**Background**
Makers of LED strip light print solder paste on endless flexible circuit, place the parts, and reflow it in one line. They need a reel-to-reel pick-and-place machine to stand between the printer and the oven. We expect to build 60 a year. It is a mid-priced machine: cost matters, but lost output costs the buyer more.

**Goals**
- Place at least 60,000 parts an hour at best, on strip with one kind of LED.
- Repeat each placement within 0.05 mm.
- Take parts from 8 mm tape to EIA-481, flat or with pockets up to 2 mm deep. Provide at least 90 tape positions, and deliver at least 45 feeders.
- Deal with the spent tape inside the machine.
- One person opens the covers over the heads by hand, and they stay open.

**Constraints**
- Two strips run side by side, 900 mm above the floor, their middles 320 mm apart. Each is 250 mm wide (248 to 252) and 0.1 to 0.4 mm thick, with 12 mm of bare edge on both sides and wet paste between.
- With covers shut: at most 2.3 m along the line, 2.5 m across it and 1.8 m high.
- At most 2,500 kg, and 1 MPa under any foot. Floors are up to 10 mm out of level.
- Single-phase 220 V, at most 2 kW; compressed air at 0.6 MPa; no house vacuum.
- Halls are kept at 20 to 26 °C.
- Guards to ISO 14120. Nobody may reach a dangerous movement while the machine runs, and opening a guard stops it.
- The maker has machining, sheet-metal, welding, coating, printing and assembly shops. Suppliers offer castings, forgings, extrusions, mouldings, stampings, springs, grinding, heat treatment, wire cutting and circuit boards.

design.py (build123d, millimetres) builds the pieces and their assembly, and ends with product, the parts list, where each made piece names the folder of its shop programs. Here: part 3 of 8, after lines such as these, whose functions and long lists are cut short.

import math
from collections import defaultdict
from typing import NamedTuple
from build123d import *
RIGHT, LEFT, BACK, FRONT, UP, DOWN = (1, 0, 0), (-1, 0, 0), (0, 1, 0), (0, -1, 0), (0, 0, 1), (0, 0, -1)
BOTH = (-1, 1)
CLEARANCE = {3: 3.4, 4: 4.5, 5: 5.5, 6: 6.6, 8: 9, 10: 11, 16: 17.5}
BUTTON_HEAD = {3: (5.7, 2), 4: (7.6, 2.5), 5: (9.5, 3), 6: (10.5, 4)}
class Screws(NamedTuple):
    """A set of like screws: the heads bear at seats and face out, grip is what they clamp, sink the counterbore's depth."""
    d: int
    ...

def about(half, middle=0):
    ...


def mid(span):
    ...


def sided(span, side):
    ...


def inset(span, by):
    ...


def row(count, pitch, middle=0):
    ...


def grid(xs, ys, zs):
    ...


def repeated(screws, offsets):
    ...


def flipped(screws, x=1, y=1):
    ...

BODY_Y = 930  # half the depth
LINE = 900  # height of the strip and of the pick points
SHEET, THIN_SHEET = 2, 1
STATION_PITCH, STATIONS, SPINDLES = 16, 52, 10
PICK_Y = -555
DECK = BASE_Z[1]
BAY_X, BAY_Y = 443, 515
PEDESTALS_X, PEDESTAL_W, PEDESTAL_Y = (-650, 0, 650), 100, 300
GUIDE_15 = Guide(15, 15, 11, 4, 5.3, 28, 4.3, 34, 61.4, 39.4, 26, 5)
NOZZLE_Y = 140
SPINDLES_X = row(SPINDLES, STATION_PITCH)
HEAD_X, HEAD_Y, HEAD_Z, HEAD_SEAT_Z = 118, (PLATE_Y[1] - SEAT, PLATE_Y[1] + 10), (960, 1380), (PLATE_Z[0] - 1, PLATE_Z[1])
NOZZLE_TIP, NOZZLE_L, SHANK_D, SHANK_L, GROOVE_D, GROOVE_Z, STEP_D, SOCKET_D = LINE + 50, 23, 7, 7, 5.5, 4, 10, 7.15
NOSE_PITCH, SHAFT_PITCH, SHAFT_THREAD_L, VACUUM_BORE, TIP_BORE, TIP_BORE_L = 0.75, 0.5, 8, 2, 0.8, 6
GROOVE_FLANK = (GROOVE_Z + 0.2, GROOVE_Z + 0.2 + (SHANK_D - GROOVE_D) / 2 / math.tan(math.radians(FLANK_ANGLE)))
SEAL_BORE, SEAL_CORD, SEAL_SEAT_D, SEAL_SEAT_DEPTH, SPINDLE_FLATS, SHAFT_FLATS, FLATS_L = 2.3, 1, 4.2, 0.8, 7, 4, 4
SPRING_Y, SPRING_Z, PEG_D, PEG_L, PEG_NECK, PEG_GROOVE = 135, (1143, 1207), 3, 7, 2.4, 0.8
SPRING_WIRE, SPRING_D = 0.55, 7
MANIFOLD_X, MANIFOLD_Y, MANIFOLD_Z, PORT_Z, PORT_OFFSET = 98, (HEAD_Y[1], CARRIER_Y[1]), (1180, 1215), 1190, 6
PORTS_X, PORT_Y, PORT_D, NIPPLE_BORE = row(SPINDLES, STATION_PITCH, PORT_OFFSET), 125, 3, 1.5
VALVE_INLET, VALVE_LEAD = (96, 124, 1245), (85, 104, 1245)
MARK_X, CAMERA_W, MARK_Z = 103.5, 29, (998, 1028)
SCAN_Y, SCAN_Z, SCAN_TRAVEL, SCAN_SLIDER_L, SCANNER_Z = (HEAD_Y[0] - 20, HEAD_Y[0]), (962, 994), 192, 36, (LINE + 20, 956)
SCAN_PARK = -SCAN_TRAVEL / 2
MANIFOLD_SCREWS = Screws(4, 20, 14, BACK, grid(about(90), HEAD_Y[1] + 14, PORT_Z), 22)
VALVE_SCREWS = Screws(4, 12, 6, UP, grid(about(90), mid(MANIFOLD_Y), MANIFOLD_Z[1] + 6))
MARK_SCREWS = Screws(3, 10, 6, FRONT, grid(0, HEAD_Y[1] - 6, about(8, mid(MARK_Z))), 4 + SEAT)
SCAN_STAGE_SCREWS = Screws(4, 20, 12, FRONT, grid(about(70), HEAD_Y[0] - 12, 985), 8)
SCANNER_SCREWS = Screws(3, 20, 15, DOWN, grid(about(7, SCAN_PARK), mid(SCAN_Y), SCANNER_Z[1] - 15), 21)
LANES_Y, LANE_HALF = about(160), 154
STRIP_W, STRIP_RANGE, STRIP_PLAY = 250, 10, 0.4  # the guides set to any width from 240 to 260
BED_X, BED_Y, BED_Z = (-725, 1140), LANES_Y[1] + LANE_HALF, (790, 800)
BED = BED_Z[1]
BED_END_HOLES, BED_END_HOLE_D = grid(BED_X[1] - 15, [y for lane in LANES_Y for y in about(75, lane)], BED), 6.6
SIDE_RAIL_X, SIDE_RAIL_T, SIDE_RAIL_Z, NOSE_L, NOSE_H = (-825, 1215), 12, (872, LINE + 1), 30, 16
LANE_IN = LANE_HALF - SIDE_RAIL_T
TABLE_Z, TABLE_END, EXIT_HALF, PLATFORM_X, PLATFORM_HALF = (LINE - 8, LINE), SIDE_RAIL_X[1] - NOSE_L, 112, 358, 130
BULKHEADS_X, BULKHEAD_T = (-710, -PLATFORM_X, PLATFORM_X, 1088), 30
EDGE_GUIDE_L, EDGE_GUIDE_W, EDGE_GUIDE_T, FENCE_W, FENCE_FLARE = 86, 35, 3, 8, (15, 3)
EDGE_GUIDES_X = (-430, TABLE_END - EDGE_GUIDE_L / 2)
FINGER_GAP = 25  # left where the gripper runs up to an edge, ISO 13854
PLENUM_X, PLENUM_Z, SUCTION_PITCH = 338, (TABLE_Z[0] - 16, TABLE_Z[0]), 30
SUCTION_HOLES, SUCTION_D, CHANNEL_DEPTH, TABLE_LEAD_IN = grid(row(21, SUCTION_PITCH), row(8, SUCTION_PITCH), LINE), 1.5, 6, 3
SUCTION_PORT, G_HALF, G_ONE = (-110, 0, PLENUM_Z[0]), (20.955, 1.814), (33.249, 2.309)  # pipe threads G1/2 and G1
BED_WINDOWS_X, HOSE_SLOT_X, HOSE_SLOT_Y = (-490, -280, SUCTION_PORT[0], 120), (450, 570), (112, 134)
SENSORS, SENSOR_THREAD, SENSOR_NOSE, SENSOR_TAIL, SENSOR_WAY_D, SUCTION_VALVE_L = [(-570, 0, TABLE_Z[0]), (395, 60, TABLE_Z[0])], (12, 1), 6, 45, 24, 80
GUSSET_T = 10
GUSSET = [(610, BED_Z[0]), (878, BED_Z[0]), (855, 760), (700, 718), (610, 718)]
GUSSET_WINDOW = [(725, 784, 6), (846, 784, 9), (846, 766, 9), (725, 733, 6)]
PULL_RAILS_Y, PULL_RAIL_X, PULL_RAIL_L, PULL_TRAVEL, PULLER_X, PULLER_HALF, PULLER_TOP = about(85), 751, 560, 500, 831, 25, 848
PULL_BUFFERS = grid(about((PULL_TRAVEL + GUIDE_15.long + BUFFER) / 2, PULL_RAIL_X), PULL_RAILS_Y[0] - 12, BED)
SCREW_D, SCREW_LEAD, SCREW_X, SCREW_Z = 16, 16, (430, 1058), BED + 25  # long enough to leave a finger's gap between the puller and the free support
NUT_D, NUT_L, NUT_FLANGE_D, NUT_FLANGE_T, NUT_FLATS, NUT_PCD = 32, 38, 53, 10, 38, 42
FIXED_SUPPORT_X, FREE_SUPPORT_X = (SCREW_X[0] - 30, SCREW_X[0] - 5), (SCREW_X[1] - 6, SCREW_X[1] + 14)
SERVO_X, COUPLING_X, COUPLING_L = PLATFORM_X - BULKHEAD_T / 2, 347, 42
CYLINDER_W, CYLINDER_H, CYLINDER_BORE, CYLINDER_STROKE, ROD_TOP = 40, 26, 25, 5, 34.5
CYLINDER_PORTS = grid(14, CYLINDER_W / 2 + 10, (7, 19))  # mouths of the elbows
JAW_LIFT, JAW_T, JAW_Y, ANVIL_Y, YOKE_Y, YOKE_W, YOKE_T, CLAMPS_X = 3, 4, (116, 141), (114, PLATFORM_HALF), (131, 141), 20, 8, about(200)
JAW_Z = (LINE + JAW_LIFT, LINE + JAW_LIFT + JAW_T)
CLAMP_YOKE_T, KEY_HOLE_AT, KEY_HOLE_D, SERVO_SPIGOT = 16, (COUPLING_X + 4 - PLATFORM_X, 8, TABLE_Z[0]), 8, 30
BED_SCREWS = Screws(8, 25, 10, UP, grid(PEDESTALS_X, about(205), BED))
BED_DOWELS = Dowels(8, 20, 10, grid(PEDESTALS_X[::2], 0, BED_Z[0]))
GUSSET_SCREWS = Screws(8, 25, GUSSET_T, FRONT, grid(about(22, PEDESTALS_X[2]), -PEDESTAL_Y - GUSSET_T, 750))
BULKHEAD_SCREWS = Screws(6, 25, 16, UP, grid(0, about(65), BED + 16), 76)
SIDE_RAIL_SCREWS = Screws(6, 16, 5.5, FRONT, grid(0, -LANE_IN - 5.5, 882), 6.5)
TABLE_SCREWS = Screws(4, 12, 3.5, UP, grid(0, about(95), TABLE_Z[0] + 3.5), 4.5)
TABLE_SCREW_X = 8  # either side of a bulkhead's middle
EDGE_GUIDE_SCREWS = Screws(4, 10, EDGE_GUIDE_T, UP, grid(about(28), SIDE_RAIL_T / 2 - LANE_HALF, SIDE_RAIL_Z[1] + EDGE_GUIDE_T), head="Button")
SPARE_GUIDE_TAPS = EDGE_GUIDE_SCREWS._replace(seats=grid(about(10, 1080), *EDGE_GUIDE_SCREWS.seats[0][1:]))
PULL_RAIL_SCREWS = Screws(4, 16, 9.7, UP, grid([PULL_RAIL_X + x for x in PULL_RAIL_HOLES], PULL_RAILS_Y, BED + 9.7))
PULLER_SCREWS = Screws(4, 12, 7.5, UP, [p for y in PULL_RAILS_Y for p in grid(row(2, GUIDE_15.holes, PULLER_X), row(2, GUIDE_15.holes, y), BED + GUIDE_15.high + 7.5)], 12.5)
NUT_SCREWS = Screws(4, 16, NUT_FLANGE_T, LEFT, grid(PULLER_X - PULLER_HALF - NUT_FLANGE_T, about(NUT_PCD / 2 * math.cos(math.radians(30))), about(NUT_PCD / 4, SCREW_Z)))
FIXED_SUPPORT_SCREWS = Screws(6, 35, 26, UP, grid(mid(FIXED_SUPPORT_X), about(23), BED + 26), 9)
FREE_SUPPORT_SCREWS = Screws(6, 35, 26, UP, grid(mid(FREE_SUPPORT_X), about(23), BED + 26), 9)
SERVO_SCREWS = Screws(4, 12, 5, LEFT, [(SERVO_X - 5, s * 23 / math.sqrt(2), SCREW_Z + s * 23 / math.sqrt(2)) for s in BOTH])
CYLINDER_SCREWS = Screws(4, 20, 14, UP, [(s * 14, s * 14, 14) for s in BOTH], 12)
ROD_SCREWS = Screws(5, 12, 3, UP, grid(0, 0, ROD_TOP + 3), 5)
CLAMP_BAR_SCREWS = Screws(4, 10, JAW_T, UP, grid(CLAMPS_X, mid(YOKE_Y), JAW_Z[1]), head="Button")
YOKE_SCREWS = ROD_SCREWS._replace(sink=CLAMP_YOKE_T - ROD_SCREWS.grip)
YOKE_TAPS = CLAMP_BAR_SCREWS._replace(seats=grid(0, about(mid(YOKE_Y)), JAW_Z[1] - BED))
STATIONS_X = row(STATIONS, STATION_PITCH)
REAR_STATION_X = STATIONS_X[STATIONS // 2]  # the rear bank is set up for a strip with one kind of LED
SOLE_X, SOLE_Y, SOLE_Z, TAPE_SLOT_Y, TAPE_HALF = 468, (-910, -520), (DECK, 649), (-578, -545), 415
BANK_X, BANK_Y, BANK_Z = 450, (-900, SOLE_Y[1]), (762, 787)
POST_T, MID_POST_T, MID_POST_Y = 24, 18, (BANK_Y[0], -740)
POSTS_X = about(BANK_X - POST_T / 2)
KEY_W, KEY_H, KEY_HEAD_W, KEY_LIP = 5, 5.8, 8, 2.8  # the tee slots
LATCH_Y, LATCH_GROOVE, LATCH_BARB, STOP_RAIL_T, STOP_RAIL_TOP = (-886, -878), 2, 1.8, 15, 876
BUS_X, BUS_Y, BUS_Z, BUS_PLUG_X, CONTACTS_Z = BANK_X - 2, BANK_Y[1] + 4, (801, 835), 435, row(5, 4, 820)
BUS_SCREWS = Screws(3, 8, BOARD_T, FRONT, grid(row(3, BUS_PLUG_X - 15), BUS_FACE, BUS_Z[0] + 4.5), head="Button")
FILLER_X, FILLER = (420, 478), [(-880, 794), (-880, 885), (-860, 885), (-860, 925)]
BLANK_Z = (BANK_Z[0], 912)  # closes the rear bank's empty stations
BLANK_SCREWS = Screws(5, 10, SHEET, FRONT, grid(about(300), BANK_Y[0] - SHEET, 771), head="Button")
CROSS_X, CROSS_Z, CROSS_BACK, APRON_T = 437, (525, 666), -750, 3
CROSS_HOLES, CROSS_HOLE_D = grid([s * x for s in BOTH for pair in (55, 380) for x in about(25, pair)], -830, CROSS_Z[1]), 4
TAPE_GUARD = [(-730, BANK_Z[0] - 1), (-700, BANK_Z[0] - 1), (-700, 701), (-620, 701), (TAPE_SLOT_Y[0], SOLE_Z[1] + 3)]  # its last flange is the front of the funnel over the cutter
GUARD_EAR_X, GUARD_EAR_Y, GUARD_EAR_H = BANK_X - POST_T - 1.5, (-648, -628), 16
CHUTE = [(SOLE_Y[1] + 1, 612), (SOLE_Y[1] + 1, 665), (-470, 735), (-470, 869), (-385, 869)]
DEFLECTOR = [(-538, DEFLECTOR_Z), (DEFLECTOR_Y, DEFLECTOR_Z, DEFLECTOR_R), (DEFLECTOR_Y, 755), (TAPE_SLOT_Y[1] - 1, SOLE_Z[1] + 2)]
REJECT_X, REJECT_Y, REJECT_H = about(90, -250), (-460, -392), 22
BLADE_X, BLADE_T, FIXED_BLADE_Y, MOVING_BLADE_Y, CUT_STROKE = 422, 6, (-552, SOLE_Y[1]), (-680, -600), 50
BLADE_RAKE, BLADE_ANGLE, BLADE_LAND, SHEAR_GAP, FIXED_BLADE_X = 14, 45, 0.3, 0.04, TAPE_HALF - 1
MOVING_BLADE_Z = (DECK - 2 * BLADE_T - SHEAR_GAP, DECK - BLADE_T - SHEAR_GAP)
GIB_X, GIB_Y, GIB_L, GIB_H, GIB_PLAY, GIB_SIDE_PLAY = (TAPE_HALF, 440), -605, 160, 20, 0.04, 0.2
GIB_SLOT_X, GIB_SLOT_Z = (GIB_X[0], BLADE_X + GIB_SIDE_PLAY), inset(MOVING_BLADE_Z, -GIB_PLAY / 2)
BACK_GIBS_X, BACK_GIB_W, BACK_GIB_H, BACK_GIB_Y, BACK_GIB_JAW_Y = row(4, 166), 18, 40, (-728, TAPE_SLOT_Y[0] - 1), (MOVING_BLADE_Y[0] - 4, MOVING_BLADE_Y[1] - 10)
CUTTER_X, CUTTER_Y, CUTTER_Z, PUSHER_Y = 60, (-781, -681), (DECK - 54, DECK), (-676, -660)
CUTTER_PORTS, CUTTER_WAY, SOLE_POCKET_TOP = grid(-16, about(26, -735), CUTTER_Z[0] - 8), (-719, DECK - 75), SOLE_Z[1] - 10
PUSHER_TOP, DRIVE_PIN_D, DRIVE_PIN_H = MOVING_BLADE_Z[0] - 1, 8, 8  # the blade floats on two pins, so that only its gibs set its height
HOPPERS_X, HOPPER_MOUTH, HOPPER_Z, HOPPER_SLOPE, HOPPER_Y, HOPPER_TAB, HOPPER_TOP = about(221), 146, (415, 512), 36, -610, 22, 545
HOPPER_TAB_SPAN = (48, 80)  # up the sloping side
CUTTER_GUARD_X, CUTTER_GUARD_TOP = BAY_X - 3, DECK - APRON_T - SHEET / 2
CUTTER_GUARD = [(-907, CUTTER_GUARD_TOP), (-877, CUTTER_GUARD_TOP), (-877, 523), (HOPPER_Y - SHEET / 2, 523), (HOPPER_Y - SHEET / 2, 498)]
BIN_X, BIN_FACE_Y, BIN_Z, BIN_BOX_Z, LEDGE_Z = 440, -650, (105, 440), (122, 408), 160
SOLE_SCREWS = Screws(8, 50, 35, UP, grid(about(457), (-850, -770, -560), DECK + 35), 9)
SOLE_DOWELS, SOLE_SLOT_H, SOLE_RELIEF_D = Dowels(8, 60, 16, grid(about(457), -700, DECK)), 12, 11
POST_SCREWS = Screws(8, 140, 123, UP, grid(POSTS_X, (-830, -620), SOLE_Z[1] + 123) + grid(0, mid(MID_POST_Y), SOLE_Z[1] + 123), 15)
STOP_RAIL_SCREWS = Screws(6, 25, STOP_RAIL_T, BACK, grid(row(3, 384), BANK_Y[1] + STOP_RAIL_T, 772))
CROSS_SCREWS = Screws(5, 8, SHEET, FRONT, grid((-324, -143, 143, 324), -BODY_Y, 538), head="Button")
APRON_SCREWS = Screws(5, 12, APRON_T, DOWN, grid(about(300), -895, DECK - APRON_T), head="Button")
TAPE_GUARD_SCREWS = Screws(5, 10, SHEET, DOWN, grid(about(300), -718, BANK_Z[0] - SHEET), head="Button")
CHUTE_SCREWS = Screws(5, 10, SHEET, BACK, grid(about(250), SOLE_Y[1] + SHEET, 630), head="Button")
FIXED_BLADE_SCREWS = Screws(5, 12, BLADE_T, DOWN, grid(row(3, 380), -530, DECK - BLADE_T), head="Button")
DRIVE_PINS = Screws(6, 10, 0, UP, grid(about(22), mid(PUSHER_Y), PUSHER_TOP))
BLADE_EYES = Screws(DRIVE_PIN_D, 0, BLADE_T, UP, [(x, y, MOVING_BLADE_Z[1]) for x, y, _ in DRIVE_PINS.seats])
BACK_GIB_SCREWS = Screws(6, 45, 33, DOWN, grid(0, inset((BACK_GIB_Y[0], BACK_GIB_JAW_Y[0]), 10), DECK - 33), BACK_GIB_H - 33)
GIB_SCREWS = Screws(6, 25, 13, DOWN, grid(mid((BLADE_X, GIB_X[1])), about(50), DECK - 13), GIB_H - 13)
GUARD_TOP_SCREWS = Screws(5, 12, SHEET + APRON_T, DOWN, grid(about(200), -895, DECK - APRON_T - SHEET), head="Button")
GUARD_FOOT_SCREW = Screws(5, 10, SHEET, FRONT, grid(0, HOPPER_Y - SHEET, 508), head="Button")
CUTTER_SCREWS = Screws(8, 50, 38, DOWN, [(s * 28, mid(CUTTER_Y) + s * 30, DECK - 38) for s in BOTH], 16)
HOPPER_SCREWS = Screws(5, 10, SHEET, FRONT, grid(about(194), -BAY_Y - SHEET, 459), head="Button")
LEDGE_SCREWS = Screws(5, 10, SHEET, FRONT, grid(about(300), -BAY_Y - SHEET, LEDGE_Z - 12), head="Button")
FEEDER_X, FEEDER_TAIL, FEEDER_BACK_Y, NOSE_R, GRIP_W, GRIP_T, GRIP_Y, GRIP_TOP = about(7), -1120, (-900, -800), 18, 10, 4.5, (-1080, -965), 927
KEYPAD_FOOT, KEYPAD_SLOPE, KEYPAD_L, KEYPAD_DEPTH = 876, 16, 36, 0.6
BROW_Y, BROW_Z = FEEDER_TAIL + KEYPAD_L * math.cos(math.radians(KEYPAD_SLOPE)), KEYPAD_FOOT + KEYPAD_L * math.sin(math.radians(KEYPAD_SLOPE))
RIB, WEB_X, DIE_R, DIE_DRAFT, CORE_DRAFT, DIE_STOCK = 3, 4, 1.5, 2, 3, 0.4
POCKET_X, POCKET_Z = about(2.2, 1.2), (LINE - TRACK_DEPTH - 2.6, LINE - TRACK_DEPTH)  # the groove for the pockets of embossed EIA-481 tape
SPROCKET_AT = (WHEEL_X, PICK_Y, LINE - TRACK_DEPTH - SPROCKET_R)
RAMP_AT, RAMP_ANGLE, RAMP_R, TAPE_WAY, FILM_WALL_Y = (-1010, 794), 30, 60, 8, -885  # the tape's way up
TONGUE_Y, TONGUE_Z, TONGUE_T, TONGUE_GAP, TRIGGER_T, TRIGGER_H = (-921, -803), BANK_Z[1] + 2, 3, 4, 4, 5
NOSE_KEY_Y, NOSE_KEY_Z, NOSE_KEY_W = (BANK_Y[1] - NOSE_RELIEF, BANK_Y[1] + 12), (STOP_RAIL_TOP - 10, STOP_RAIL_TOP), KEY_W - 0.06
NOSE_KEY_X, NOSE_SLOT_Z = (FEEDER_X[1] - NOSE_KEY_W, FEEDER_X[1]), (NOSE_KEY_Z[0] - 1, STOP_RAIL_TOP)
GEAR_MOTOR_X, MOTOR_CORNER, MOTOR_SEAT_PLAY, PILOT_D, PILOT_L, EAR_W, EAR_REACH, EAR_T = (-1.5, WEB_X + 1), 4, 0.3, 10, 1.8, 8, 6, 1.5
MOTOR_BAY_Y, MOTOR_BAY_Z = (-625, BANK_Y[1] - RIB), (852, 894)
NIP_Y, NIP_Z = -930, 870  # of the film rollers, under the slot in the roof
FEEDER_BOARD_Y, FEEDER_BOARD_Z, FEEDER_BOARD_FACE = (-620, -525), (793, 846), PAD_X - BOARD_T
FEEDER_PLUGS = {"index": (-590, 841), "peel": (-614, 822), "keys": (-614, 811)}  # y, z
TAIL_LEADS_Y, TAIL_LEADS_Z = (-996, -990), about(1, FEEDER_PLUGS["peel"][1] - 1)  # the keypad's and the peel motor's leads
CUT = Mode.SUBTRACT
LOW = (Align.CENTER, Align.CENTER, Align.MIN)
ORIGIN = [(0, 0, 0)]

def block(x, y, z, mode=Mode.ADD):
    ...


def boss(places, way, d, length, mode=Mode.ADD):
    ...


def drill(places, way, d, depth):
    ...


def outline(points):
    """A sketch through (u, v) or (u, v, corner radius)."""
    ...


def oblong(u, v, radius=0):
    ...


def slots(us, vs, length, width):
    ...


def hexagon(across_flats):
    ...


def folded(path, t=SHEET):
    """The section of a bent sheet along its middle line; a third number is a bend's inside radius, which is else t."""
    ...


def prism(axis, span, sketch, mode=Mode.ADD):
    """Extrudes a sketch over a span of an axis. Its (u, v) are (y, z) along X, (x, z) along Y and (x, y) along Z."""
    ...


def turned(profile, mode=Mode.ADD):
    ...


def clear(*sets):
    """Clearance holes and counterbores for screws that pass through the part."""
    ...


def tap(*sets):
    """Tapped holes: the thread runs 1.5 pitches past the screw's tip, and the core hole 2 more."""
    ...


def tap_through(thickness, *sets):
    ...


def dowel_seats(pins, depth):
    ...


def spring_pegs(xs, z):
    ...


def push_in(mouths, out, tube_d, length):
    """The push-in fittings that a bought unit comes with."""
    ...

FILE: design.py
def make_nozzle_seal():
    """Drawn free. It is a little larger than its seat, which keeps it while the nozzle is off; the shank squeezes it by a fifth."""
    with BuildPart() as seal:
        with Locations((0, 0, SHANK_L + SEAL_SEAT_DEPTH / 2)):
            Torus((SEAL_BORE + SEAL_CORD) / 2, SEAL_CORD / 2)
    return seal.part


def make_nozzle():
    """Nozzle 7: shank 7 x 7, ball groove 5.5, step 10."""
    shank, groove, bore, tip, throat = SHANK_D / 2, GROOVE_D / 2, VACUUM_BORE / 2, TIP_BORE / 2, TIP_BORE_L - NOZZLE_L
    with BuildPart() as nozzle:
        turned([(tip, -NOZZLE_L), (0.8, -NOZZLE_L), (0.8, 2 - NOZZLE_L), (2.5, -14), (2.5, -2.5, 0.5), (STEP_D / 2, -2.5), (STEP_D / 2, 0), (shank, 0, 0.5), (shank, GROOVE_Z - 1.1), (groove, GROOVE_Z - 0.4),
                (groove, GROOVE_FLANK[0]), (shank, GROOVE_FLANK[1]), (shank, SHANK_L - 0.9), (shank - 0.5, SHANK_L), (bore, SHANK_L), (bore, throat + 0.2), (tip, throat)])
    return nozzle.part


def make_return_spring():
    """An extension spring, 48 between the eyes when free; each eye passes over a peg and lies in its groove."""
    length, eye = SPRING_Z[1] - SPRING_Z[0], PEG_D + 0.2
    with BuildPart() as spring:
        boss(grid(0, 0, 3), UP, SPRING_D, length - 6)
        for z in (0, length):
            prism("Y", about(SPRING_WIRE / 2), oblong(about(SPRING_D / 2 - 0.1), about(3.6, z), 1))
        drill(grid(0, 0, 3), UP, SPRING_D - 2 * SPRING_WIRE, length - 6)
        drill(grid(0, -1, inset((0, length), (eye - PEG_NECK) / 2)), BACK, eye, 2)
    return spring.part


def make_manifold():
    """One drilled way for each spindle, from the valve bank's gasket on top to the nipple in front, over which its tube is pushed."""
    tips = grid(PORTS_X, MANIFOLD_Y[1] + PEG_L, PORT_Z)
    with BuildPart() as manifold:
        block(about(MANIFOLD_X), MANIFOLD_Y, MANIFOLD_Z)
        spring_pegs(SPINDLES_X, SPRING_Z[1])
        boss(tips, FRONT, PEG_D, PEG_L)
        drill(grid(PORTS_X, PORT_Y, MANIFOLD_Z[1]), DOWN, PORT_D, MANIFOLD_Z[1] - PORT_Z + 2)
        drill(tips, FRONT, NIPPLE_BORE, tips[0][1] - PORT_Y)
        clear(MANIFOLD_SCREWS)
        tap(VALVE_SCREWS)
    return manifold.part


def make_valve_bank():
    foot = MANIFOLD_Z[1]
    with BuildPart() as bank:
        block(about(MANIFOLD_X), MANIFOLD_Y, (foot, foot + VALVE_SCREWS.grip))
        for x in PORTS_X:
            block(about(5, x), MANIFOLD_Y, (foot, foot + 42))
        boss(grid(PORTS_X, about(9, mid(MANIFOLD_Y)), foot + 42), UP, 9, 14)  # suck and blow solenoids
        boss([VALVE_LEAD], LEFT, 8, VALVE_LEAD[0] - PORTS_X[0])
        push_in([VALVE_INLET], RIGHT, 6, VALVE_INLET[0] - PORTS_X[0])
        drill(grid(PORTS_X, PORT_Y, foot), UP, PORT_D, 10)
        clear(VALVE_SCREWS)
    return bank.part


def make_mark_camera():
    lens = grid(0, HEAD_Y[1] + CAMERA_W / 2, MARK_Z[0])
    with BuildPart() as camera:
        block(about(CAMERA_W / 2), (HEAD_Y[1], HEAD_Y[1] + CAMERA_W), MARK_Z)
        boss(lens, DOWN, 18, 36)
        boss([(x, y, z - 36) for x, y, z in lens], DOWN, 28, 12)  # ring light
        drill([(x, y, z - 48) for x, y, z in lens], UP, 14, 10)
        tap(MARK_SCREWS)
    return camera.part


def make_scan_stage_case():
    run = about((SCAN_TRAVEL + SCAN_SLIDER_L) / 2)
    with BuildPart() as case:
        block(about(HEAD_X), SCAN_Y, SCAN_Z)
        block(run, about(7.05, mid(SCAN_Y)), (SCAN_Z[0] + 3.95, SCAN_Z[0] + 12.05), CUT)
        block(run, about(4.05, mid(SCAN_Y)), (SCAN_Z[0], SCAN_Z[0] + 4), CUT)
        clear(SCAN_STAGE_SCREWS)
    return case.part


def make_scan_stage_slider():
    x = about(SCAN_SLIDER_L / 2, SCAN_PARK)
    with BuildPart() as slider:
        block(x, about(7, mid(SCAN_Y)), (SCAN_Z[0] + 4, SCAN_Z[0] + 12))
        block(x, about(4, mid(SCAN_Y)), (SCAN_Z[0] - 1, SCAN_Z[0] + 4))
        block(x, about(8, mid(SCAN_Y)), (SCANNER_Z[1], SCAN_Z[0] - 1))
        tap(SCANNER_SCREWS)
    return slider.part


def make_part_camera():
    """A line camera whose flat prism arm looks up at the parts from under the raised nozzles."""
    low, high = SCANNER_Z
    with BuildPart() as camera:
        prism("X", about(12, SCAN_PARK), outline([(30, low), (NOZZLE_Y + 2, low), (NOZZLE_Y + 12, low + 9), (NOZZLE_Y + 12, low + 13), (88, low + 13), (88, high), (30, high)]))
        block(about(3, SCAN_PARK), about(9, NOZZLE_Y), (low + 12, low + 13), CUT)
        clear(SCANNER_SCREWS)
    return camera.part


# ---- Lanes
def at_lanes(screws):
    return repeated(screws, grid(0, LANES_Y, 0))


def table_screws(k):
    """Of the table that lies from bulkhead k to the next."""
    return repeated(TABLE_SCREWS, grid(inset(BULKHEADS_X[k:k + 2], TABLE_SCREW_X), 0, 0))


def bed_taps():
    """All are tapped through."""
    return [at_lanes(screws) for screws in (repeated(BULKHEAD_SCREWS, grid(BULKHEADS_X, 0, 0)), repeated(CYLINDER_SCREWS, grid(CLAMPS_X, 0, BED)), PULL_RAIL_SCREWS,
                                            FIXED_SUPPORT_SCREWS, FREE_SUPPORT_SCREWS, Screws(4, 8, 0, UP, PULL_BUFFERS))]


def make_lane_bed():
    with BuildPart() as bed:
        block(BED_X, about(BED_Y), BED_Z)
        for lane in LANES_Y:
            for x in BED_WINDOWS_X:
                prism("Z", BED_Z, oblong(about(45, x), about(90, lane), 20), CUT)  # ways for hoses, cables and slings
            prism("Z", BED_Z, oblong(HOSE_SLOT_X, [lane + y for y in HOSE_SLOT_Y], 8), CUT)
            drill([(x, lane + y, BED) for x, y, _ in SENSORS], DOWN, SENSOR_WAY_D, BED - BED_Z[0])
        drill(BED_END_HOLES, DOWN, BED_END_HOLE_D, BED - BED_Z[0])
        dowel_seats(BED_DOWELS, BED - BED_Z[0])
        clear(BED_SCREWS)
        tap_through(BED - BED_Z[0], *bed_taps())
    return bed.part


def make_gusset():
    y = (-PEDESTAL_Y - GUSSET_T, -PEDESTAL_Y)
    with BuildPart() as gusset:
        prism("Y", y, outline(GUSSET))
        prism("Y", y, outline(GUSSET_WINDOW), CUT)
        clear(GUSSET_SCREWS)
    return gusset.part


def make_bulkhead():
    with BuildPart() as bulkhead:
        block(about(BULKHEAD_T / 2), about(LANE_HALF), (BED, SIDE_RAIL_Z[0]))
        block(about(BULKHEAD_T / 2), about(LANE_IN), (BED, TABLE_Z[0]))
        clear(BULKHEAD_SCREWS)
        tap(SIDE_RAIL_SCREWS, flipped(SIDE_RAIL_SCREWS, 1, -1), repeated(TABLE_SCREWS, grid(about(TABLE_SCREW_X), 0, 0)))
    return bulkhead.part


def make_motor_bulkhead():
    plain = make_bulkhead()
    with BuildPart() as bulkhead:
        add(plain)
        drill(grid(-BULKHEAD_T / 2, 0, SCREW_Z), RIGHT, SERVO_SPIGOT, BULKHEAD_T)
        drill([KEY_HOLE_AT], DOWN, KEY_HOLE_D, TABLE_Z[0] - SCREW_Z)  # the key reaches the coupling's hub through it
        tap(repeated(SERVO_SCREWS, grid(-PLATFORM_X, 0, 0)))
    return bulkhead.part


def make_near_side_rail():
    (start, tip), (low, high) = SIDE_RAIL_X, SIDE_RAIL_Z
    with BuildPart() as rail:
        prism("Y", (-LANE_HALF, -LANE_IN), outline([(start, low), (tip, low, 2), (tip, low + NOSE_H, 13), (TABLE_END, low + NOSE_H, 8), (TABLE_END, high), (start, high)]))
        clear(repeated(SIDE_RAIL_SCREWS, grid(BULKHEADS_X, 0, 0)))
        tap(repeated(EDGE_GUIDE_SCREWS, grid(EDGE_GUIDES_X, 0, 0)), SPARE_GUIDE_TAPS)
    return rail.part


def make_far_side_rail():
    near = make_near_side_rail()
    with BuildPart() as rail:
        mirror(near, Plane.XZ)
    return rail.part

def make_edge_guide():
    """Its fence stands on the table and steers the strip's edge, and its roof keeps the edge down. The slots set it to the strip's width."""
    roof, face, (start, end), (run, flare) = (SIDE_RAIL_Z[1], SIDE_RAIL_Z[1] + EDGE_GUIDE_T), -(STRIP_W + STRIP_PLAY) / 2, about(EDGE_GUIDE_L / 2), FENCE_FLARE
    with BuildPart() as guide:
        prism("Z", roof, oblong((start, end), (-LANE_HALF, EDGE_GUIDE_W - LANE_HALF), 4))
        prism("Z", (LINE, roof[0]), outline([(start, face - FENCE_W), (end, face - FENCE_W), (end, face - flare), (end - run, face), (start + run, face), (start, face - flare)]))
        for x, y, z in EDGE_GUIDE_SCREWS.seats:
            block(about(CLEARANCE[4] / 2, x), (-LANE_HALF, y + STRIP_RANGE / 2), roof, CUT)
            drill(grid(x, y + STRIP_RANGE / 2, z), DOWN, CLEARANCE[4], EDGE_GUIDE_T)
    return guide.part


def make_entry_table():
    with BuildPart() as table:
        block((SIDE_RAIL_X[0], -PLATFORM_X - 0.5), about(LANE_IN - 1), TABLE_Z)
        chamfer(table.edges().filter_by(Axis.Y).group_by(Axis.Z)[-1].sort_by(Axis.X)[0], TABLE_LEAD_IN)
        drill(SENSORS[:1], UP, SENSOR_THREAD[0], LINE - TABLE_Z[0])
        clear(table_screws(0))
    return table.part


def make_platform():
    with BuildPart() as platform:
        block(about(PLATFORM_X), about(PLATFORM_HALF), TABLE_Z)
        drill(SUCTION_HOLES, DOWN, SUCTION_D, LINE - TABLE_Z[0])
        clear(table_screws(1))
    return platform.part


def make_plenum():
    """Bonded airtight under the platform: a channel under each row of suction holes, all fed from one port."""
    depth = (PLENUM_Z[1] - CHANNEL_DEPTH, PLENUM_Z[1])
    with BuildPart() as plenum:
        block(about(PLENUM_X), about(PLATFORM_HALF - 2), PLENUM_Z)
        prism("Z", depth, slots(0, row(8, SUCTION_PITCH), 21 * SUCTION_PITCH, 14), CUT)
        block(about(14, SUCTION_PORT[0]), about(3.5 * SUCTION_PITCH), depth, CUT)
        drill([SUCTION_PORT], UP, G_HALF[0], PLENUM_Z[1] - PLENUM_Z[0])
    return plenum.part


def make_exit_table():
    with BuildPart() as table:
        block((PLATFORM_X + 0.5, TABLE_END), about(LANE_IN - 1), TABLE_Z)
        for s in BOTH:  # the gripper runs in these gaps
            prism("Z", TABLE_Z, oblong(about(PULL_TRAVEL / 2 + PULLER_HALF + FINGER_GAP, PULL_RAIL_X), sided((EXIT_HALF, LANE_HALF), s), 6), CUT)
        drill(SENSORS[1:], UP, SENSOR_THREAD[0], LINE - TABLE_Z[0])
        clear(table_screws(2))
    return table.part


def make_puller():
    x, seat = about(PULLER_HALF, PULLER_X), BED + GUIDE_15.high
    half = [(30, BED + 5), (30, seat, 11), (ANVIL_Y[1], seat), (ANVIL_Y[1], LINE), (ANVIL_Y[0], LINE), (ANVIL_Y[0], PULLER_TOP, 11)]
    with BuildPart() as puller:
        prism("X", x, outline(half + [(-y, *rest) for y, *rest in half[::-1]]))
        block(about(YOKE_W / 2 + 0.1, PULLER_X), about(LANE_HALF), (PULLER_TOP + CYLINDER_H, LINE), CUT)  # guides the gripper
        drill(grid(x[0], 0, SCREW_Z), RIGHT, NUT_D, 2 * PULLER_HALF)
        clear(PULLER_SCREWS)
        tap(NUT_SCREWS, repeated(CYLINDER_SCREWS, grid(PULLER_X, 0, PULLER_TOP)))
    return puller.part


def make_gripper():
    """A cross bar on its cylinder's rod, with a jaw over each edge of the strip; the cylinder's foot is the origin."""
    jaw = (JAW_Z[0] - PULLER_TOP, JAW_Z[1] - PULLER_TOP)
    quarter = [(PULLER_HALF, ANVIL_Y[0] - 14), (YOKE_W / 2, ANVIL_Y[0] - 14, 6), (YOKE_W / 2, YOKE_Y[1])]
    half = quarter + [(-x, *rest) for x, *rest in quarter[::-1]]
    with BuildPart() as gripper:
        prism("Z", (ROD_TOP, ROD_TOP + YOKE_T), outline(half + [(-x, -y, *rest) for x, y, *rest in half]))
        for s in BOTH:
            block(about(YOKE_W / 2), sided(YOKE_Y, s), (ROD_TOP, jaw[0]))
            block(about(PULLER_HALF), sided(JAW_Y, s), jaw)
        clear(ROD_SCREWS)
    return gripper.part


def make_clamp_yoke():
    """A cross bar on its cylinder's rod, with an upright at each edge of the strip; the cylinder's foot is the origin."""
    half = [(YOKE_Y[1], ROD_TOP), (YOKE_Y[1], JAW_Z[0] - BED), (YOKE_Y[0], JAW_Z[0] - BED), (YOKE_Y[0], ROD_TOP + CLAMP_YOKE_T, 10)]
    with BuildPart() as clamp:
        prism("X", about(YOKE_W / 2), outline(half + [(-y, *rest) for y, *rest in half[::-1]]))
        clear(YOKE_SCREWS)
        tap(YOKE_TAPS)
    return clamp.part


def make_clamp_bar():
    with BuildPart() as bar:
        prism("Z", JAW_Z, oblong(about(PLENUM_X), JAW_Y, 4))
        clear(CLAMP_BAR_SCREWS)
    return bar.part


def make_clamp_cylinder_body():
    with BuildPart() as body:
        prism("Z", (0, CYLINDER_H), oblong(about(CYLINDER_W / 2), about(CYLINDER_W / 2), 4))
        drill(grid(0, 0, 12 - CYLINDER_STROKE), UP, CYLINDER_BORE, CYLINDER_STROKE + 6)
        drill(grid(0, 0, 18), UP, 10.1, CYLINDER_H)
        boss([(0, y + 4, z) for _, y, z in CYLINDER_PORTS], FRONT, 8, 14)
        push_in(CYLINDER_PORTS, RIGHT, 4, 19)
        clear(CYLINDER_SCREWS)
    return body.part


def make_clamp_cylinder_rod():
    with BuildPart() as rod:
        boss(grid(0, 0, 12), UP, CYLINDER_BORE - 0.1, 6)
        boss(grid(0, 0, 12), UP, 10, ROD_TOP - 12)
        tap(ROD_SCREWS)
    return rod.part


def on_screw(x):
    return grid(x, 0, SCREW_Z)


def make_ball_screw():
    with BuildPart() as screw:
        boss(on_screw(SCREW_X[0]), RIGHT, SCREW_D, SCREW_X[1] - SCREW_X[0])
        boss(on_screw(SCREW_X[0]), LEFT, 12, 39)
        boss(on_screw(SCREW_X[0]), LEFT, 8, 54)
        boss(on_screw(SCREW_X[1]), RIGHT, 10, 11)
    return screw.part


def make_ball_nut():
    face = NUT_SCREWS.seats[0][0]
    with BuildPart() as nut:
        boss(on_screw(face), RIGHT, NUT_FLANGE_D, NUT_FLANGE_T)
        block(about(NUT_L, face), about(NUT_FLANGE_D), about(NUT_FLATS / 2, SCREW_Z), Mode.INTERSECT)
        boss(on_screw(face), RIGHT, NUT_D - 0.04, NUT_L)
        drill(on_screw(face), RIGHT, SCREW_D + 0.1, NUT_L)
        clear(NUT_SCREWS)
    return nut.part


def make_support_housing(x, screws, bearing_x, bearing_d):
    with BuildPart() as housing:
        block(x, about(30), (BED, BED + 35))
        block(x, about(17), (BED, BED + 43))
        drill(on_screw(x[0]), RIGHT, 20, x[1] - x[0])
        drill(on_screw(bearing_x[0] - 0.05), RIGHT, bearing_d + 0.1, bearing_x[1] - bearing_x[0] + 0.1)
        clear(screws)
    return housing.part


def make_fixed_support_inner():
    x = inset(FIXED_SUPPORT_X, 4)
    with BuildPart() as inner:
        boss(on_screw(SCREW_X[0]), LEFT, 19, 38)  # collars and lock nut
        boss(on_screw(x[0]), RIGHT, 28, x[1] - x[0])
        drill(on_screw(SCREW_X[0]), LEFT, 12, 38)
    return inner.part


def make_free_support_bearing():
    with BuildPart() as bearing:
        boss(on_screw(SCREW_X[1]), RIGHT, 26, 8)
        drill(on_screw(SCREW_X[1]), RIGHT, 10, 8)
    return bearing.part


def make_coupling():
    """The extension is open, so the detent lets go at 70 N on the puller: under the 75 N that ISO 14120 allows on a hand."""
    end = COUPLING_X + COUPLING_L
    with BuildPart() as coupling:
        boss(on_screw(COUPLING_X), RIGHT, 18, COUPLING_L)
        boss(on_screw((COUPLING_X, end - 11)), RIGHT, 25, 11)
        boss(on_screw(COUPLING_X + 12), RIGHT, 24, 9)  # ball detent, disc spring and setting nut
        boss(on_screw(row(3, 3, end - 16.75)), RIGHT, 23, 1.5)
        drill(on_screw(COUPLING_X), RIGHT, 8, COUPLING_L)
        for x in inset((COUPLING_X, end), 4):  # each hub's slit, and the seat of its clamp screw
            block(about(4, x), (0, 13), about(0.5, SCREW_Z), CUT)
            drill(grid(x, 8, SCREW_Z + 6), UP, 5, 8)
    return coupling.part


def make_puller_motor_case():
    with BuildPart() as case:
        prism("X", (SERVO_X - 62, SERVO_X), oblong(about(20), about(20, SCREW_Z), 3))
        prism("X", (SERVO_X - 82, SERVO_X), oblong(about(18), about(18, SCREW_Z), 6))  # encoder
        block((SERVO_X - 78, SERVO_X - 45), about(8), (SCREW_Z, SCREW_Z + 26))  # plugs
        boss(on_screw(SERVO_X), RIGHT, SERVO_SPIGOT - 0.04, 2.5)
        drill(on_screw(SERVO_X + 2.5), LEFT, 8.1, 52.5)
        drill(SERVO_SCREWS.seats, LEFT, 10, 80)
        clear(SERVO_SCREWS)
    return case.part


def make_puller_motor_shaft():
    with BuildPart() as shaft:
        boss(on_screw(SERVO_X - 50), RIGHT, 8, 75)
    return shaft.part


# ---- Feeder bank, tape cutter and waste
def tray(axis, u, v, floor, rim, t=SHEET):
    """A pan with four folded sides, u by v outside, that opens along Z or Y from the floor's outer face to the rim."""
    level = floor + math.copysign(t / 2, rim - floor)
    across = [[(a, rim), (a, level), (b, level), (b, rim)] for a, b in (inset(u, t / 2), inset(v, t / 2))]
    prism("Y" if axis == "Z" else "Z", inset(v, 2 * t), folded(across[0], t))
    prism("X", inset(u, 2 * t), folded(across[1] if axis == "Z" else [p[::-1] for p in across[1]], t))


def sole_taps():
    """In its underside."""
    return [APRON_SCREWS, GUARD_TOP_SCREWS, FIXED_BLADE_SCREWS, CUTTER_SCREWS, repeated(BACK_GIB_SCREWS, grid(BACK_GIBS_X, 0, 0)), *(repeated(flipped(GIB_SCREWS, s), grid(0, GIB_Y, 0)) for s in BOTH)]


def make_bank_sole():
    with BuildPart() as sole:
        block(about(SOLE_X), SOLE_Y, SOLE_Z)
        prism("Z", SOLE_Z, oblong(about(TAPE_HALF), TAPE_SLOT_Y, 11), CUT)
        for s in BOTH:
            prism("Z", (DECK, SOLE_POCKET_TOP), oblong(sided((80, 400), s), (-870, BACK_GIB_Y[0] - 7), 20), CUT)
        dowel_seats(SOLE_DOWELS, SOLE_Z[1] - DECK)
        drill([(*SOLE_DOWELS.places[0][:2], DECK + SOLE_SLOT_H)], UP, SOLE_RELIEF_D, SOLE_Z[1] - DECK - SOLE_SLOT_H)
        clear(SOLE_SCREWS)
        tap(POST_SCREWS, CHUTE_SCREWS, *sole_taps())
    return sole.part


def make_bank_post():
    with BuildPart() as post:
        block(about(POST_T / 2), BANK_Y, (SOLE_Z[1], BANK_Z[0]))
        prism("X", about(POST_T / 2), oblong((-800, -650), inset((SOLE_Z[1], BANK_Z[0]), 28), 15), CUT)
        clear(POST_SCREWS._replace(seats=[(0, y, z) for x, y, z in POST_SCREWS.seats if x > 0]))
    return post.part


def make_middle_post():
    with BuildPart() as post:
        block(about(MID_POST_T / 2), MID_POST_Y, (SOLE_Z[1], BANK_Z[0]))
        clear(POST_SCREWS)
    return post.part


def make_bank_plate():
    with BuildPart() as plate:
        block(about(BANK_X), BANK_Y, BANK_Z)
        with Locations(*grid(STATIONS_X, mid(BANK_Y), BANK_Z[1] - KEY_H)):
            Box(KEY_W, BANK_Y[1] - BANK_Y[0], KEY_H, align=LOW, mode=CUT)
            Box(KEY_HEAD_W, BANK_Y[1] - BANK_Y[0], KEY_H - KEY_LIP, align=LOW, mode=CUT)
        block(about(BANK_X), LATCH_Y, (BANK_Z[1] - LATCH_GROOVE, BANK_Z[1]), CUT)  # the feeders' latches drop in here
        clear(POST_SCREWS)
        tap(STOP_RAIL_SCREWS, TAPE_GUARD_SCREWS, BLANK_SCREWS)
    return plate.part


def make_stop_rail():
    """The feeders' noses stop on its face, and their keys enter the slots in its top, which hold them upright; the bus board lies sunk behind them."""
    with BuildPart() as rail:
        block(about(BANK_X), (BANK_Y[1], BANK_Y[1] + STOP_RAIL_T), (BANK_Z[0], STOP_RAIL_TOP))
        block(about(BANK_X), (BANK_Y[1], BUS_Y), inset(BUS_Z, -0.5), CUT)
        with Locations(*grid([x + mid(NOSE_KEY_X) for x in STATIONS_X], BANK_Y[1] + STOP_RAIL_T / 2, NOSE_SLOT_Z[0])):
            Box(KEY_W, STOP_RAIL_T, NOSE_SLOT_Z[1] - NOSE_SLOT_Z[0], align=LOW, mode=CUT)
        clear(STOP_RAIL_SCREWS)
        tap(BUS_SCREWS)
    return rail.part


def make_bay_filler():
    with BuildPart() as filler:
        prism("X", FILLER_X, folded(FILLER))
    return filler.part


def make_bank_blank():
    with BuildPart() as blank:
        prism("Y", (BANK_Y[0] - SHEET, BANK_Y[0]), oblong(about(BLADE_X), BLANK_Z, 3))
        prism("Y", about(SHEET, BANK_Y[0]), oblong(about(STATION_PITCH / 2 + 2, REAR_STATION_X), (BANK_Z[1] - KEY_H - 1, LINE + 4), 1), CUT)
        clear(BLANK_SCREWS)
    return blank.part


def make_cross_cover():
    y, z = SHEET / 2 - BODY_Y, CROSS_Z[1] - SHEET / 2
    with BuildPart() as cover:
        prism("X", about(CROSS_X), folded([(y, CROSS_Z[0]), (y, z), (CROSS_BACK, z)]))
        fillet(cover.edges().filter_by(Axis.Y).group_by(Axis.Z)[0], 4)
        for x, t in ((POSTS_X[0], POST_T), (0, MID_POST_T), (POSTS_X[1], POST_T)):
            block(about(t / 2 + 1, x), (BANK_Y[0] - 1, CROSS_BACK), about(SHEET, z), CUT)
        drill(CROSS_HOLES, DOWN, CROSS_HOLE_D, SHEET)
        clear(CROSS_SCREWS)
    return cover.part


def make_cutter_apron():
    y, z = SHEET + APRON_T / 2 - BODY_Y, DECK - APRON_T / 2
    with BuildPart() as apron:
        prism("X", about(TAPE_HALF), folded([(y, CROSS_Z[0] + 3), (y, z), (-880, z)], APRON_T))
        clear(APRON_SCREWS, GUARD_TOP_SCREWS)
        tap(CROSS_SCREWS)
    return apron.part


def make_tape_guard():
    """Its two ears centre it between the posts."""
    step = TAPE_GUARD[2][1]
    with BuildPart() as guard:
        prism("X", about(TAPE_HALF - 3), folded(TAPE_GUARD))
        prism("Y", GUARD_EAR_Y, folded([(-GUARD_EAR_X, step + GUARD_EAR_H), (-GUARD_EAR_X, step), (GUARD_EAR_X, step), (GUARD_EAR_X, step + GUARD_EAR_H)]))
        clear(TAPE_GUARD_SCREWS)
    return guard.part


def make_tape_chute():
    with BuildPart() as chute:
        prism("X", about(BLADE_X), folded(CHUTE))
        clear(CHUTE_SCREWS)
    return chute.part


def make_tape_deflector():
    """Arches over the feeders' noses, turns the spent tape down, and leads it into the slot over the blades."""
    with BuildPart() as deflector:
        prism("X", about(TAPE_HALF + 3), folded(DEFLECTOR, THIN_SHEET))
    return deflector.part


def make_cutter_guard():
    """Shuts the room round the cutter from below, from the apron to the hoppers."""
    with BuildPart() as guard:
        prism("X", about(CUTTER_GUARD_X), folded(CUTTER_GUARD))
        drill(APRON_SCREWS.seats, DOWN, BUTTON_HEAD[APRON_SCREWS.d][0] + 1.5, SHEET)
        clear(GUARD_TOP_SCREWS, repeated(GUARD_FOOT_SCREW, grid(HOPPERS_X, 0, 0)))
    return guard.part


def make_reject_tray():
    floor = CHUTE[-1][1] + SHEET / 2
    with BuildPart() as pan:
        tray("Z", REJECT_X, REJECT_Y, floor, floor + REJECT_H, THIN_SHEET)
    return pan.part


def make_fixed_blade():
    """Lies on the same milled face as the gibs; its ground thickness sets the shear gap."""
    (edge, back), low, bevel = FIXED_BLADE_Y, DECK - BLADE_T, (BLADE_T - BLADE_LAND) / math.tan(math.radians(BLADE_ANGLE))
    with BuildPart() as blade:
        prism("X", about(FIXED_BLADE_X), outline([(edge, low), (back, low), (back, DECK), (edge + bevel, DECK), (edge, low + BLADE_LAND)]))
        clear(FIXED_BLADE_SCREWS)
    return blade.part


def make_moving_blade():
    """Its edge is a shallow vee, so that it shears two tapes a side at a time."""
    (back, edge), high, bevel = MOVING_BLADE_Y, MOVING_BLADE_Z[1], (BLADE_T - BLADE_LAND) / math.tan(math.radians(BLADE_ANGLE))
    sections = [Plane.YZ.offset(x) * outline([(back, high - BLADE_T), (y - bevel, high - BLADE_T), (y, high - BLADE_LAND), (y, high), (back, high)])
                for x, y in ((-BLADE_X, edge + BLADE_RAKE), (0, edge), (BLADE_X, edge + BLADE_RAKE))]
    with BuildPart() as blade:
        loft(sections, ruled=True)
        clear(BLADE_EYES)
    return blade.part


def make_blade_gib():
    """One end of the moving blade runs in its groove, which holds the shear gap."""
    with BuildPart() as gib:
        block(GIB_X, about(GIB_L / 2), (DECK - GIB_H, DECK))
        block(GIB_SLOT_X, about(GIB_L / 2), GIB_SLOT_Z, CUT)
        clear(GIB_SCREWS)
    return gib.part


def make_back_gib():
    """Reaches under the moving blade as far as the tape's slot, and bears the force that parts the blades; its short jaw keeps the blade's back down."""
    (back, tip), (root, jaw), (low, high), foot = BACK_GIB_Y, BACK_GIB_JAW_Y, GIB_SLOT_Z, DECK - BACK_GIB_H
    with BuildPart() as gib:
        prism("X", about(BACK_GIB_W / 2), outline([(back, foot), (tip, foot), (tip, low), (root, low, 2.8), (root, high, 2.8), (jaw, high), (jaw, DECK), (back, DECK)]))
        clear(BACK_GIB_SCREWS)
    return gib.part


def make_drive_pin():
    with BuildPart() as pin:
        Cylinder(DRIVE_PIN_D / 2, DRIVE_PIN_H, align=LOW)
        chamfer(pin.edges().group_by(Axis.Z)[-1], 0.8)
        boss(ORIGIN, DOWN, DRIVE_PINS.d, DRIVE_PINS.length)
        prism("Z", (DRIVE_PIN_H - 3, DRIVE_PIN_H), hexagon(4), CUT)
    return pin.part


def make_cutter_cylinder_body():
    z = mid(CUTTER_Z)
    with BuildPart() as body:
        prism("Y", CUTTER_Y, oblong(about(CUTTER_X), CUTTER_Z, 3))
        drill(grid(0, CUTTER_Y[0] + 15, z), BACK, 40, CUT_STROKE + 12)
        drill(grid(0, CUTTER_Y[1], z), FRONT, 16.1, 30)
        drill(grid(about(45), CUTTER_Y[1], z), FRONT, 16.1, CUTTER_Y[1] - CUTTER_Y[0])
        boss([(0, y, CUTTER_Z[0]) for _, y, _ in CUTTER_PORTS], DOWN, 13, 15)
        push_in(CUTTER_PORTS, LEFT, 6, 16)
        clear(CUTTER_SCREWS)
    return body.part


def make_cutter_cylinder_rod():
    z, start = mid(CUTTER_Z), CUTTER_Y[0] + 15
    with BuildPart() as rod:
        block(about(CUTTER_X - 2), PUSHER_Y, (CUTTER_Z[0] + 8, PUSHER_TOP))
        boss(grid(row(3, 45), start, z), BACK, 16, PUSHER_Y[0] - start)
        boss(grid(0, start, z), BACK, 39.9, 12)
        tap(DRIVE_PINS)
    return rod.part


def make_hopper():
    """A front with two sloping sides and their tabs; the base's wall is its back."""
    slope, rise = math.radians(HOPPER_SLOPE), HOPPER_Z[1] - HOPPER_Z[0]
    length, depth = rise / math.cos(slope), -BAY_Y - HOPPER_Y
    side = Plane((HOPPER_MOUTH, HOPPER_Y, HOPPER_Z[0]), x_dir=(math.cos(slope), 0, -math.sin(slope)), z_dir=(math.sin(slope), 0, math.cos(slope)))
    low, high = (side.from_local_coords((-6, 0, along)) for along in (0, length))
    with BuildPart() as hopper:
        extrude(side * folded([(-6, SHEET / 2), (0, SHEET / 2), (0, depth - SHEET / 2), (HOPPER_TAB, depth - SHEET / 2)]), length, dir=side.z_dir)
        for start, end in zip((0, HOPPER_TAB_SPAN[1]), (HOPPER_TAB_SPAN[0], length)):
            extrude(side.offset(start) * oblong((-SHEET, HOPPER_TAB), (depth - 3 * SHEET, depth)), end - start, dir=side.z_dir, mode=CUT)
        prism("Y", (HOPPER_Y, HOPPER_Y + SHEET), outline([(0, low.Z), (low.X, low.Z), (high.X, high.Z), (high.X - (HOPPER_TOP - high.Z) / math.tan(slope), HOPPER_TOP), (0, HOPPER_TOP)]))
        mirror(about=Plane.YZ)
        clear(HOPPER_SCREWS)
        tap(GUARD_FOOT_SCREW)
    return hopper.part


def make_bin_ledge():
    y, z = -BAY_Y - SHEET / 2, BIN_BOX_Z[0] - SHEET / 2
    with BuildPart() as ledge:
        prism("X", about(BLADE_X), folded([(y, LEDGE_Z), (y, z), (BIN_FACE_Y + SHEET, z)]))
        clear(LEDGE_SCREWS)
    return ledge.part


def make_bin_box():
    """Back, floor and ends; the bin's front closes it."""
    front, back, floor, (left, right) = BIN_FACE_Y + SHEET, -BAY_Y - 7.5, BIN_BOX_Z[0] + THIN_SHEET / 2, about(TAPE_HALF - 15)
    with BuildPart() as box:
        prism("X", inset((left, right), 1.5 * THIN_SHEET), folded([(back, BIN_BOX_Z[1]), (back, floor), (front, floor)], THIN_SHEET))
        prism("Z", (BIN_BOX_Z[0] + 2 * THIN_SHEET, BIN_BOX_Z[1]), folded([(left, front), (left, back), (right, back), (right, front)], THIN_SHEET))
    return box.part


def make_bin_front():
    """The fingers hook behind its lower fold."""
    y, z = BIN_FACE_Y + SHEET / 2, BIN_Z[0] + SHEET / 2
    with BuildPart() as front:
        prism("X", about(BIN_X), folded([(y, BIN_Z[1]), (y, z), (y + 13, z)]))
    return front.part


# ---- Feeder
def tapered(section, start, end, angle=CORE_DRAFT, radius=0):
    """A prism along X that narrows from its start to its end; radius rounds all edges but those at the start."""
    with BuildPart() as solid:
        prism("X", (start, end), section)
        draft(solid.faces().filter_by(Axis.X, reverse=True), Plane((start, 0, 0), z_dir=(end - start, 0, 0)), angle)
        if radius:
            fillet(solid.edges() - solid.edges().filter_by_position(Axis.X, *about(0.01, start)), radius)
    return solid.part


def in_both_halves(section, half, mode=Mode.ADD):
    """Drafted both ways from the die's parting; a window widens."""
    add([tapered(section, 0, s * half, -CORE_DRAFT if mode == CUT else DIE_DRAFT) for s in BOTH], mode=mode)


def motor_outline(side, play=0):
    return oblong(*(inset(span, -play) for span in side), MOTOR_CORNER + play)


def lead_in(flank, way):
    """What is taken off one flank at the tip of the nose's key."""
    return tapered(oblong(about(4.5, NOSE_KEY_Y[1] + 1.5), inset(NOSE_KEY_Z, -4)), flank, flank + 1.8 * way, 60)


def on_ramp(y, above, radius=0):
    """A corner at a distance above the middle of the tape's ramp."""
    angle = math.radians(RAMP_ANGLE)
    return y, RAMP_AT[1] + (y - RAMP_AT[0]) * math.tan(angle) + above / math.cos(angle), radius


def ramp_foot(above):
    return [(FEEDER_TAIL + RIB, RAMP_AT[1] + above), (RAMP_AT[0] - above * math.tan(math.radians(RAMP_ANGLE / 2)), RAMP_AT[1] + above, RAMP_R - above)]


def feeder_rooms():
    """Film chamber, tape way, four empty bays, and the bays of the board and the index motor."""
    (hump, crest), floor, roof, way, wall = FEEDER_BACK_Y, BANK_Z[1] + RIB, MOTOR_BAY_Z[1], TAPE_WAY / 2, TAPE_WAY / 2 + RIB
    (motor_y, front), motor_z, latch, over = MOTOR_BAY_Y, MOTOR_BAY_Z[0], TONGUE_Y[0] - TONGUE_GAP, TONGUE_Z + TONGUE_T + TONGUE_GAP + RIB
    middle = mid((crest, motor_y))
    sections = [outline([*ramp_foot(wall), on_ramp(FILM_WALL_Y - RIB, wall), (FILM_WALL_Y - RIB, BROW_Z - RIB), (BROW_Y, BROW_Z - RIB, 10), (FEEDER_TAIL + RIB, KEYPAD_FOOT - 2)]),
                outline([*ramp_foot(-way), on_ramp(crest, -way), (FILM_WALL_Y, LINE + 10), on_ramp(FILM_WALL_Y, way), *ramp_foot(way)[::-1]]),
                outline([on_ramp(RAMP_AT[0] - 20, -wall), (latch - RIB, floor - 15), on_ramp(latch - RIB, -wall)]),
                outline([(latch, over), (crest - RIB, over), (crest - RIB, roof), on_ramp(crest - 24, -wall, 10), on_ramp(latch, -wall)]),
                *(oblong((start, end - RIB), (floor, roof)) for start, end in ((crest, middle), (middle, motor_y))),
                oblong(MOTOR_BAY_Y, (floor, motor_z - RIB)), outline([(motor_y, motor_z), (front, motor_z), (front, roof, NOSE_R - 2 * RIB), (motor_y, roof)])]
    return [tapered(section, FEEDER_X[0], WEB_X, radius=DIE_R) for section in sections]


def feeder_notches():
    """Ways for sprocket, film, leads and contacts, and the flank of the nose's key."""
    side, flank = FEEDER_X[0], NOSE_KEY_X[0] - DIE_STOCK
    ways = [(about(20, PICK_Y), about(29, SPROCKET_AT[2]), POCKET_X[0] + 0.3), (about(7, NIP_Y), about(6, BROW_Z), GEAR_MOTOR_X[0] + 0.5),
            ((TAIL_LEADS_Y[1], FEEDER_BOARD_Y[0]), inset(TAIL_LEADS_Z, -1.5), side + 2.5), (about(6, BANK_Y[1]), about(12, mid(CONTACTS_Z[::4])), 2),
            (about(2, FEEDER_PLUGS["index"][0]), about(6, MOTOR_BAY_Z[0]), side + 2.5),
            ((NOSE_KEY_Y[0] - 0.6, NOSE_KEY_Y[1] + 7), inset(NOSE_KEY_Z, -5), flank)]
    return [tapered(oblong(u, v), side, floor) for u, v, floor in ways] + [lead_in(flank, 1)]

def on_keypad(sketch):
    return Pos(0, FEEDER_TAIL, KEYPAD_FOOT - KEYPAD_DEPTH) * Rot(KEYPAD_SLOPE, 0, 0) * sketch
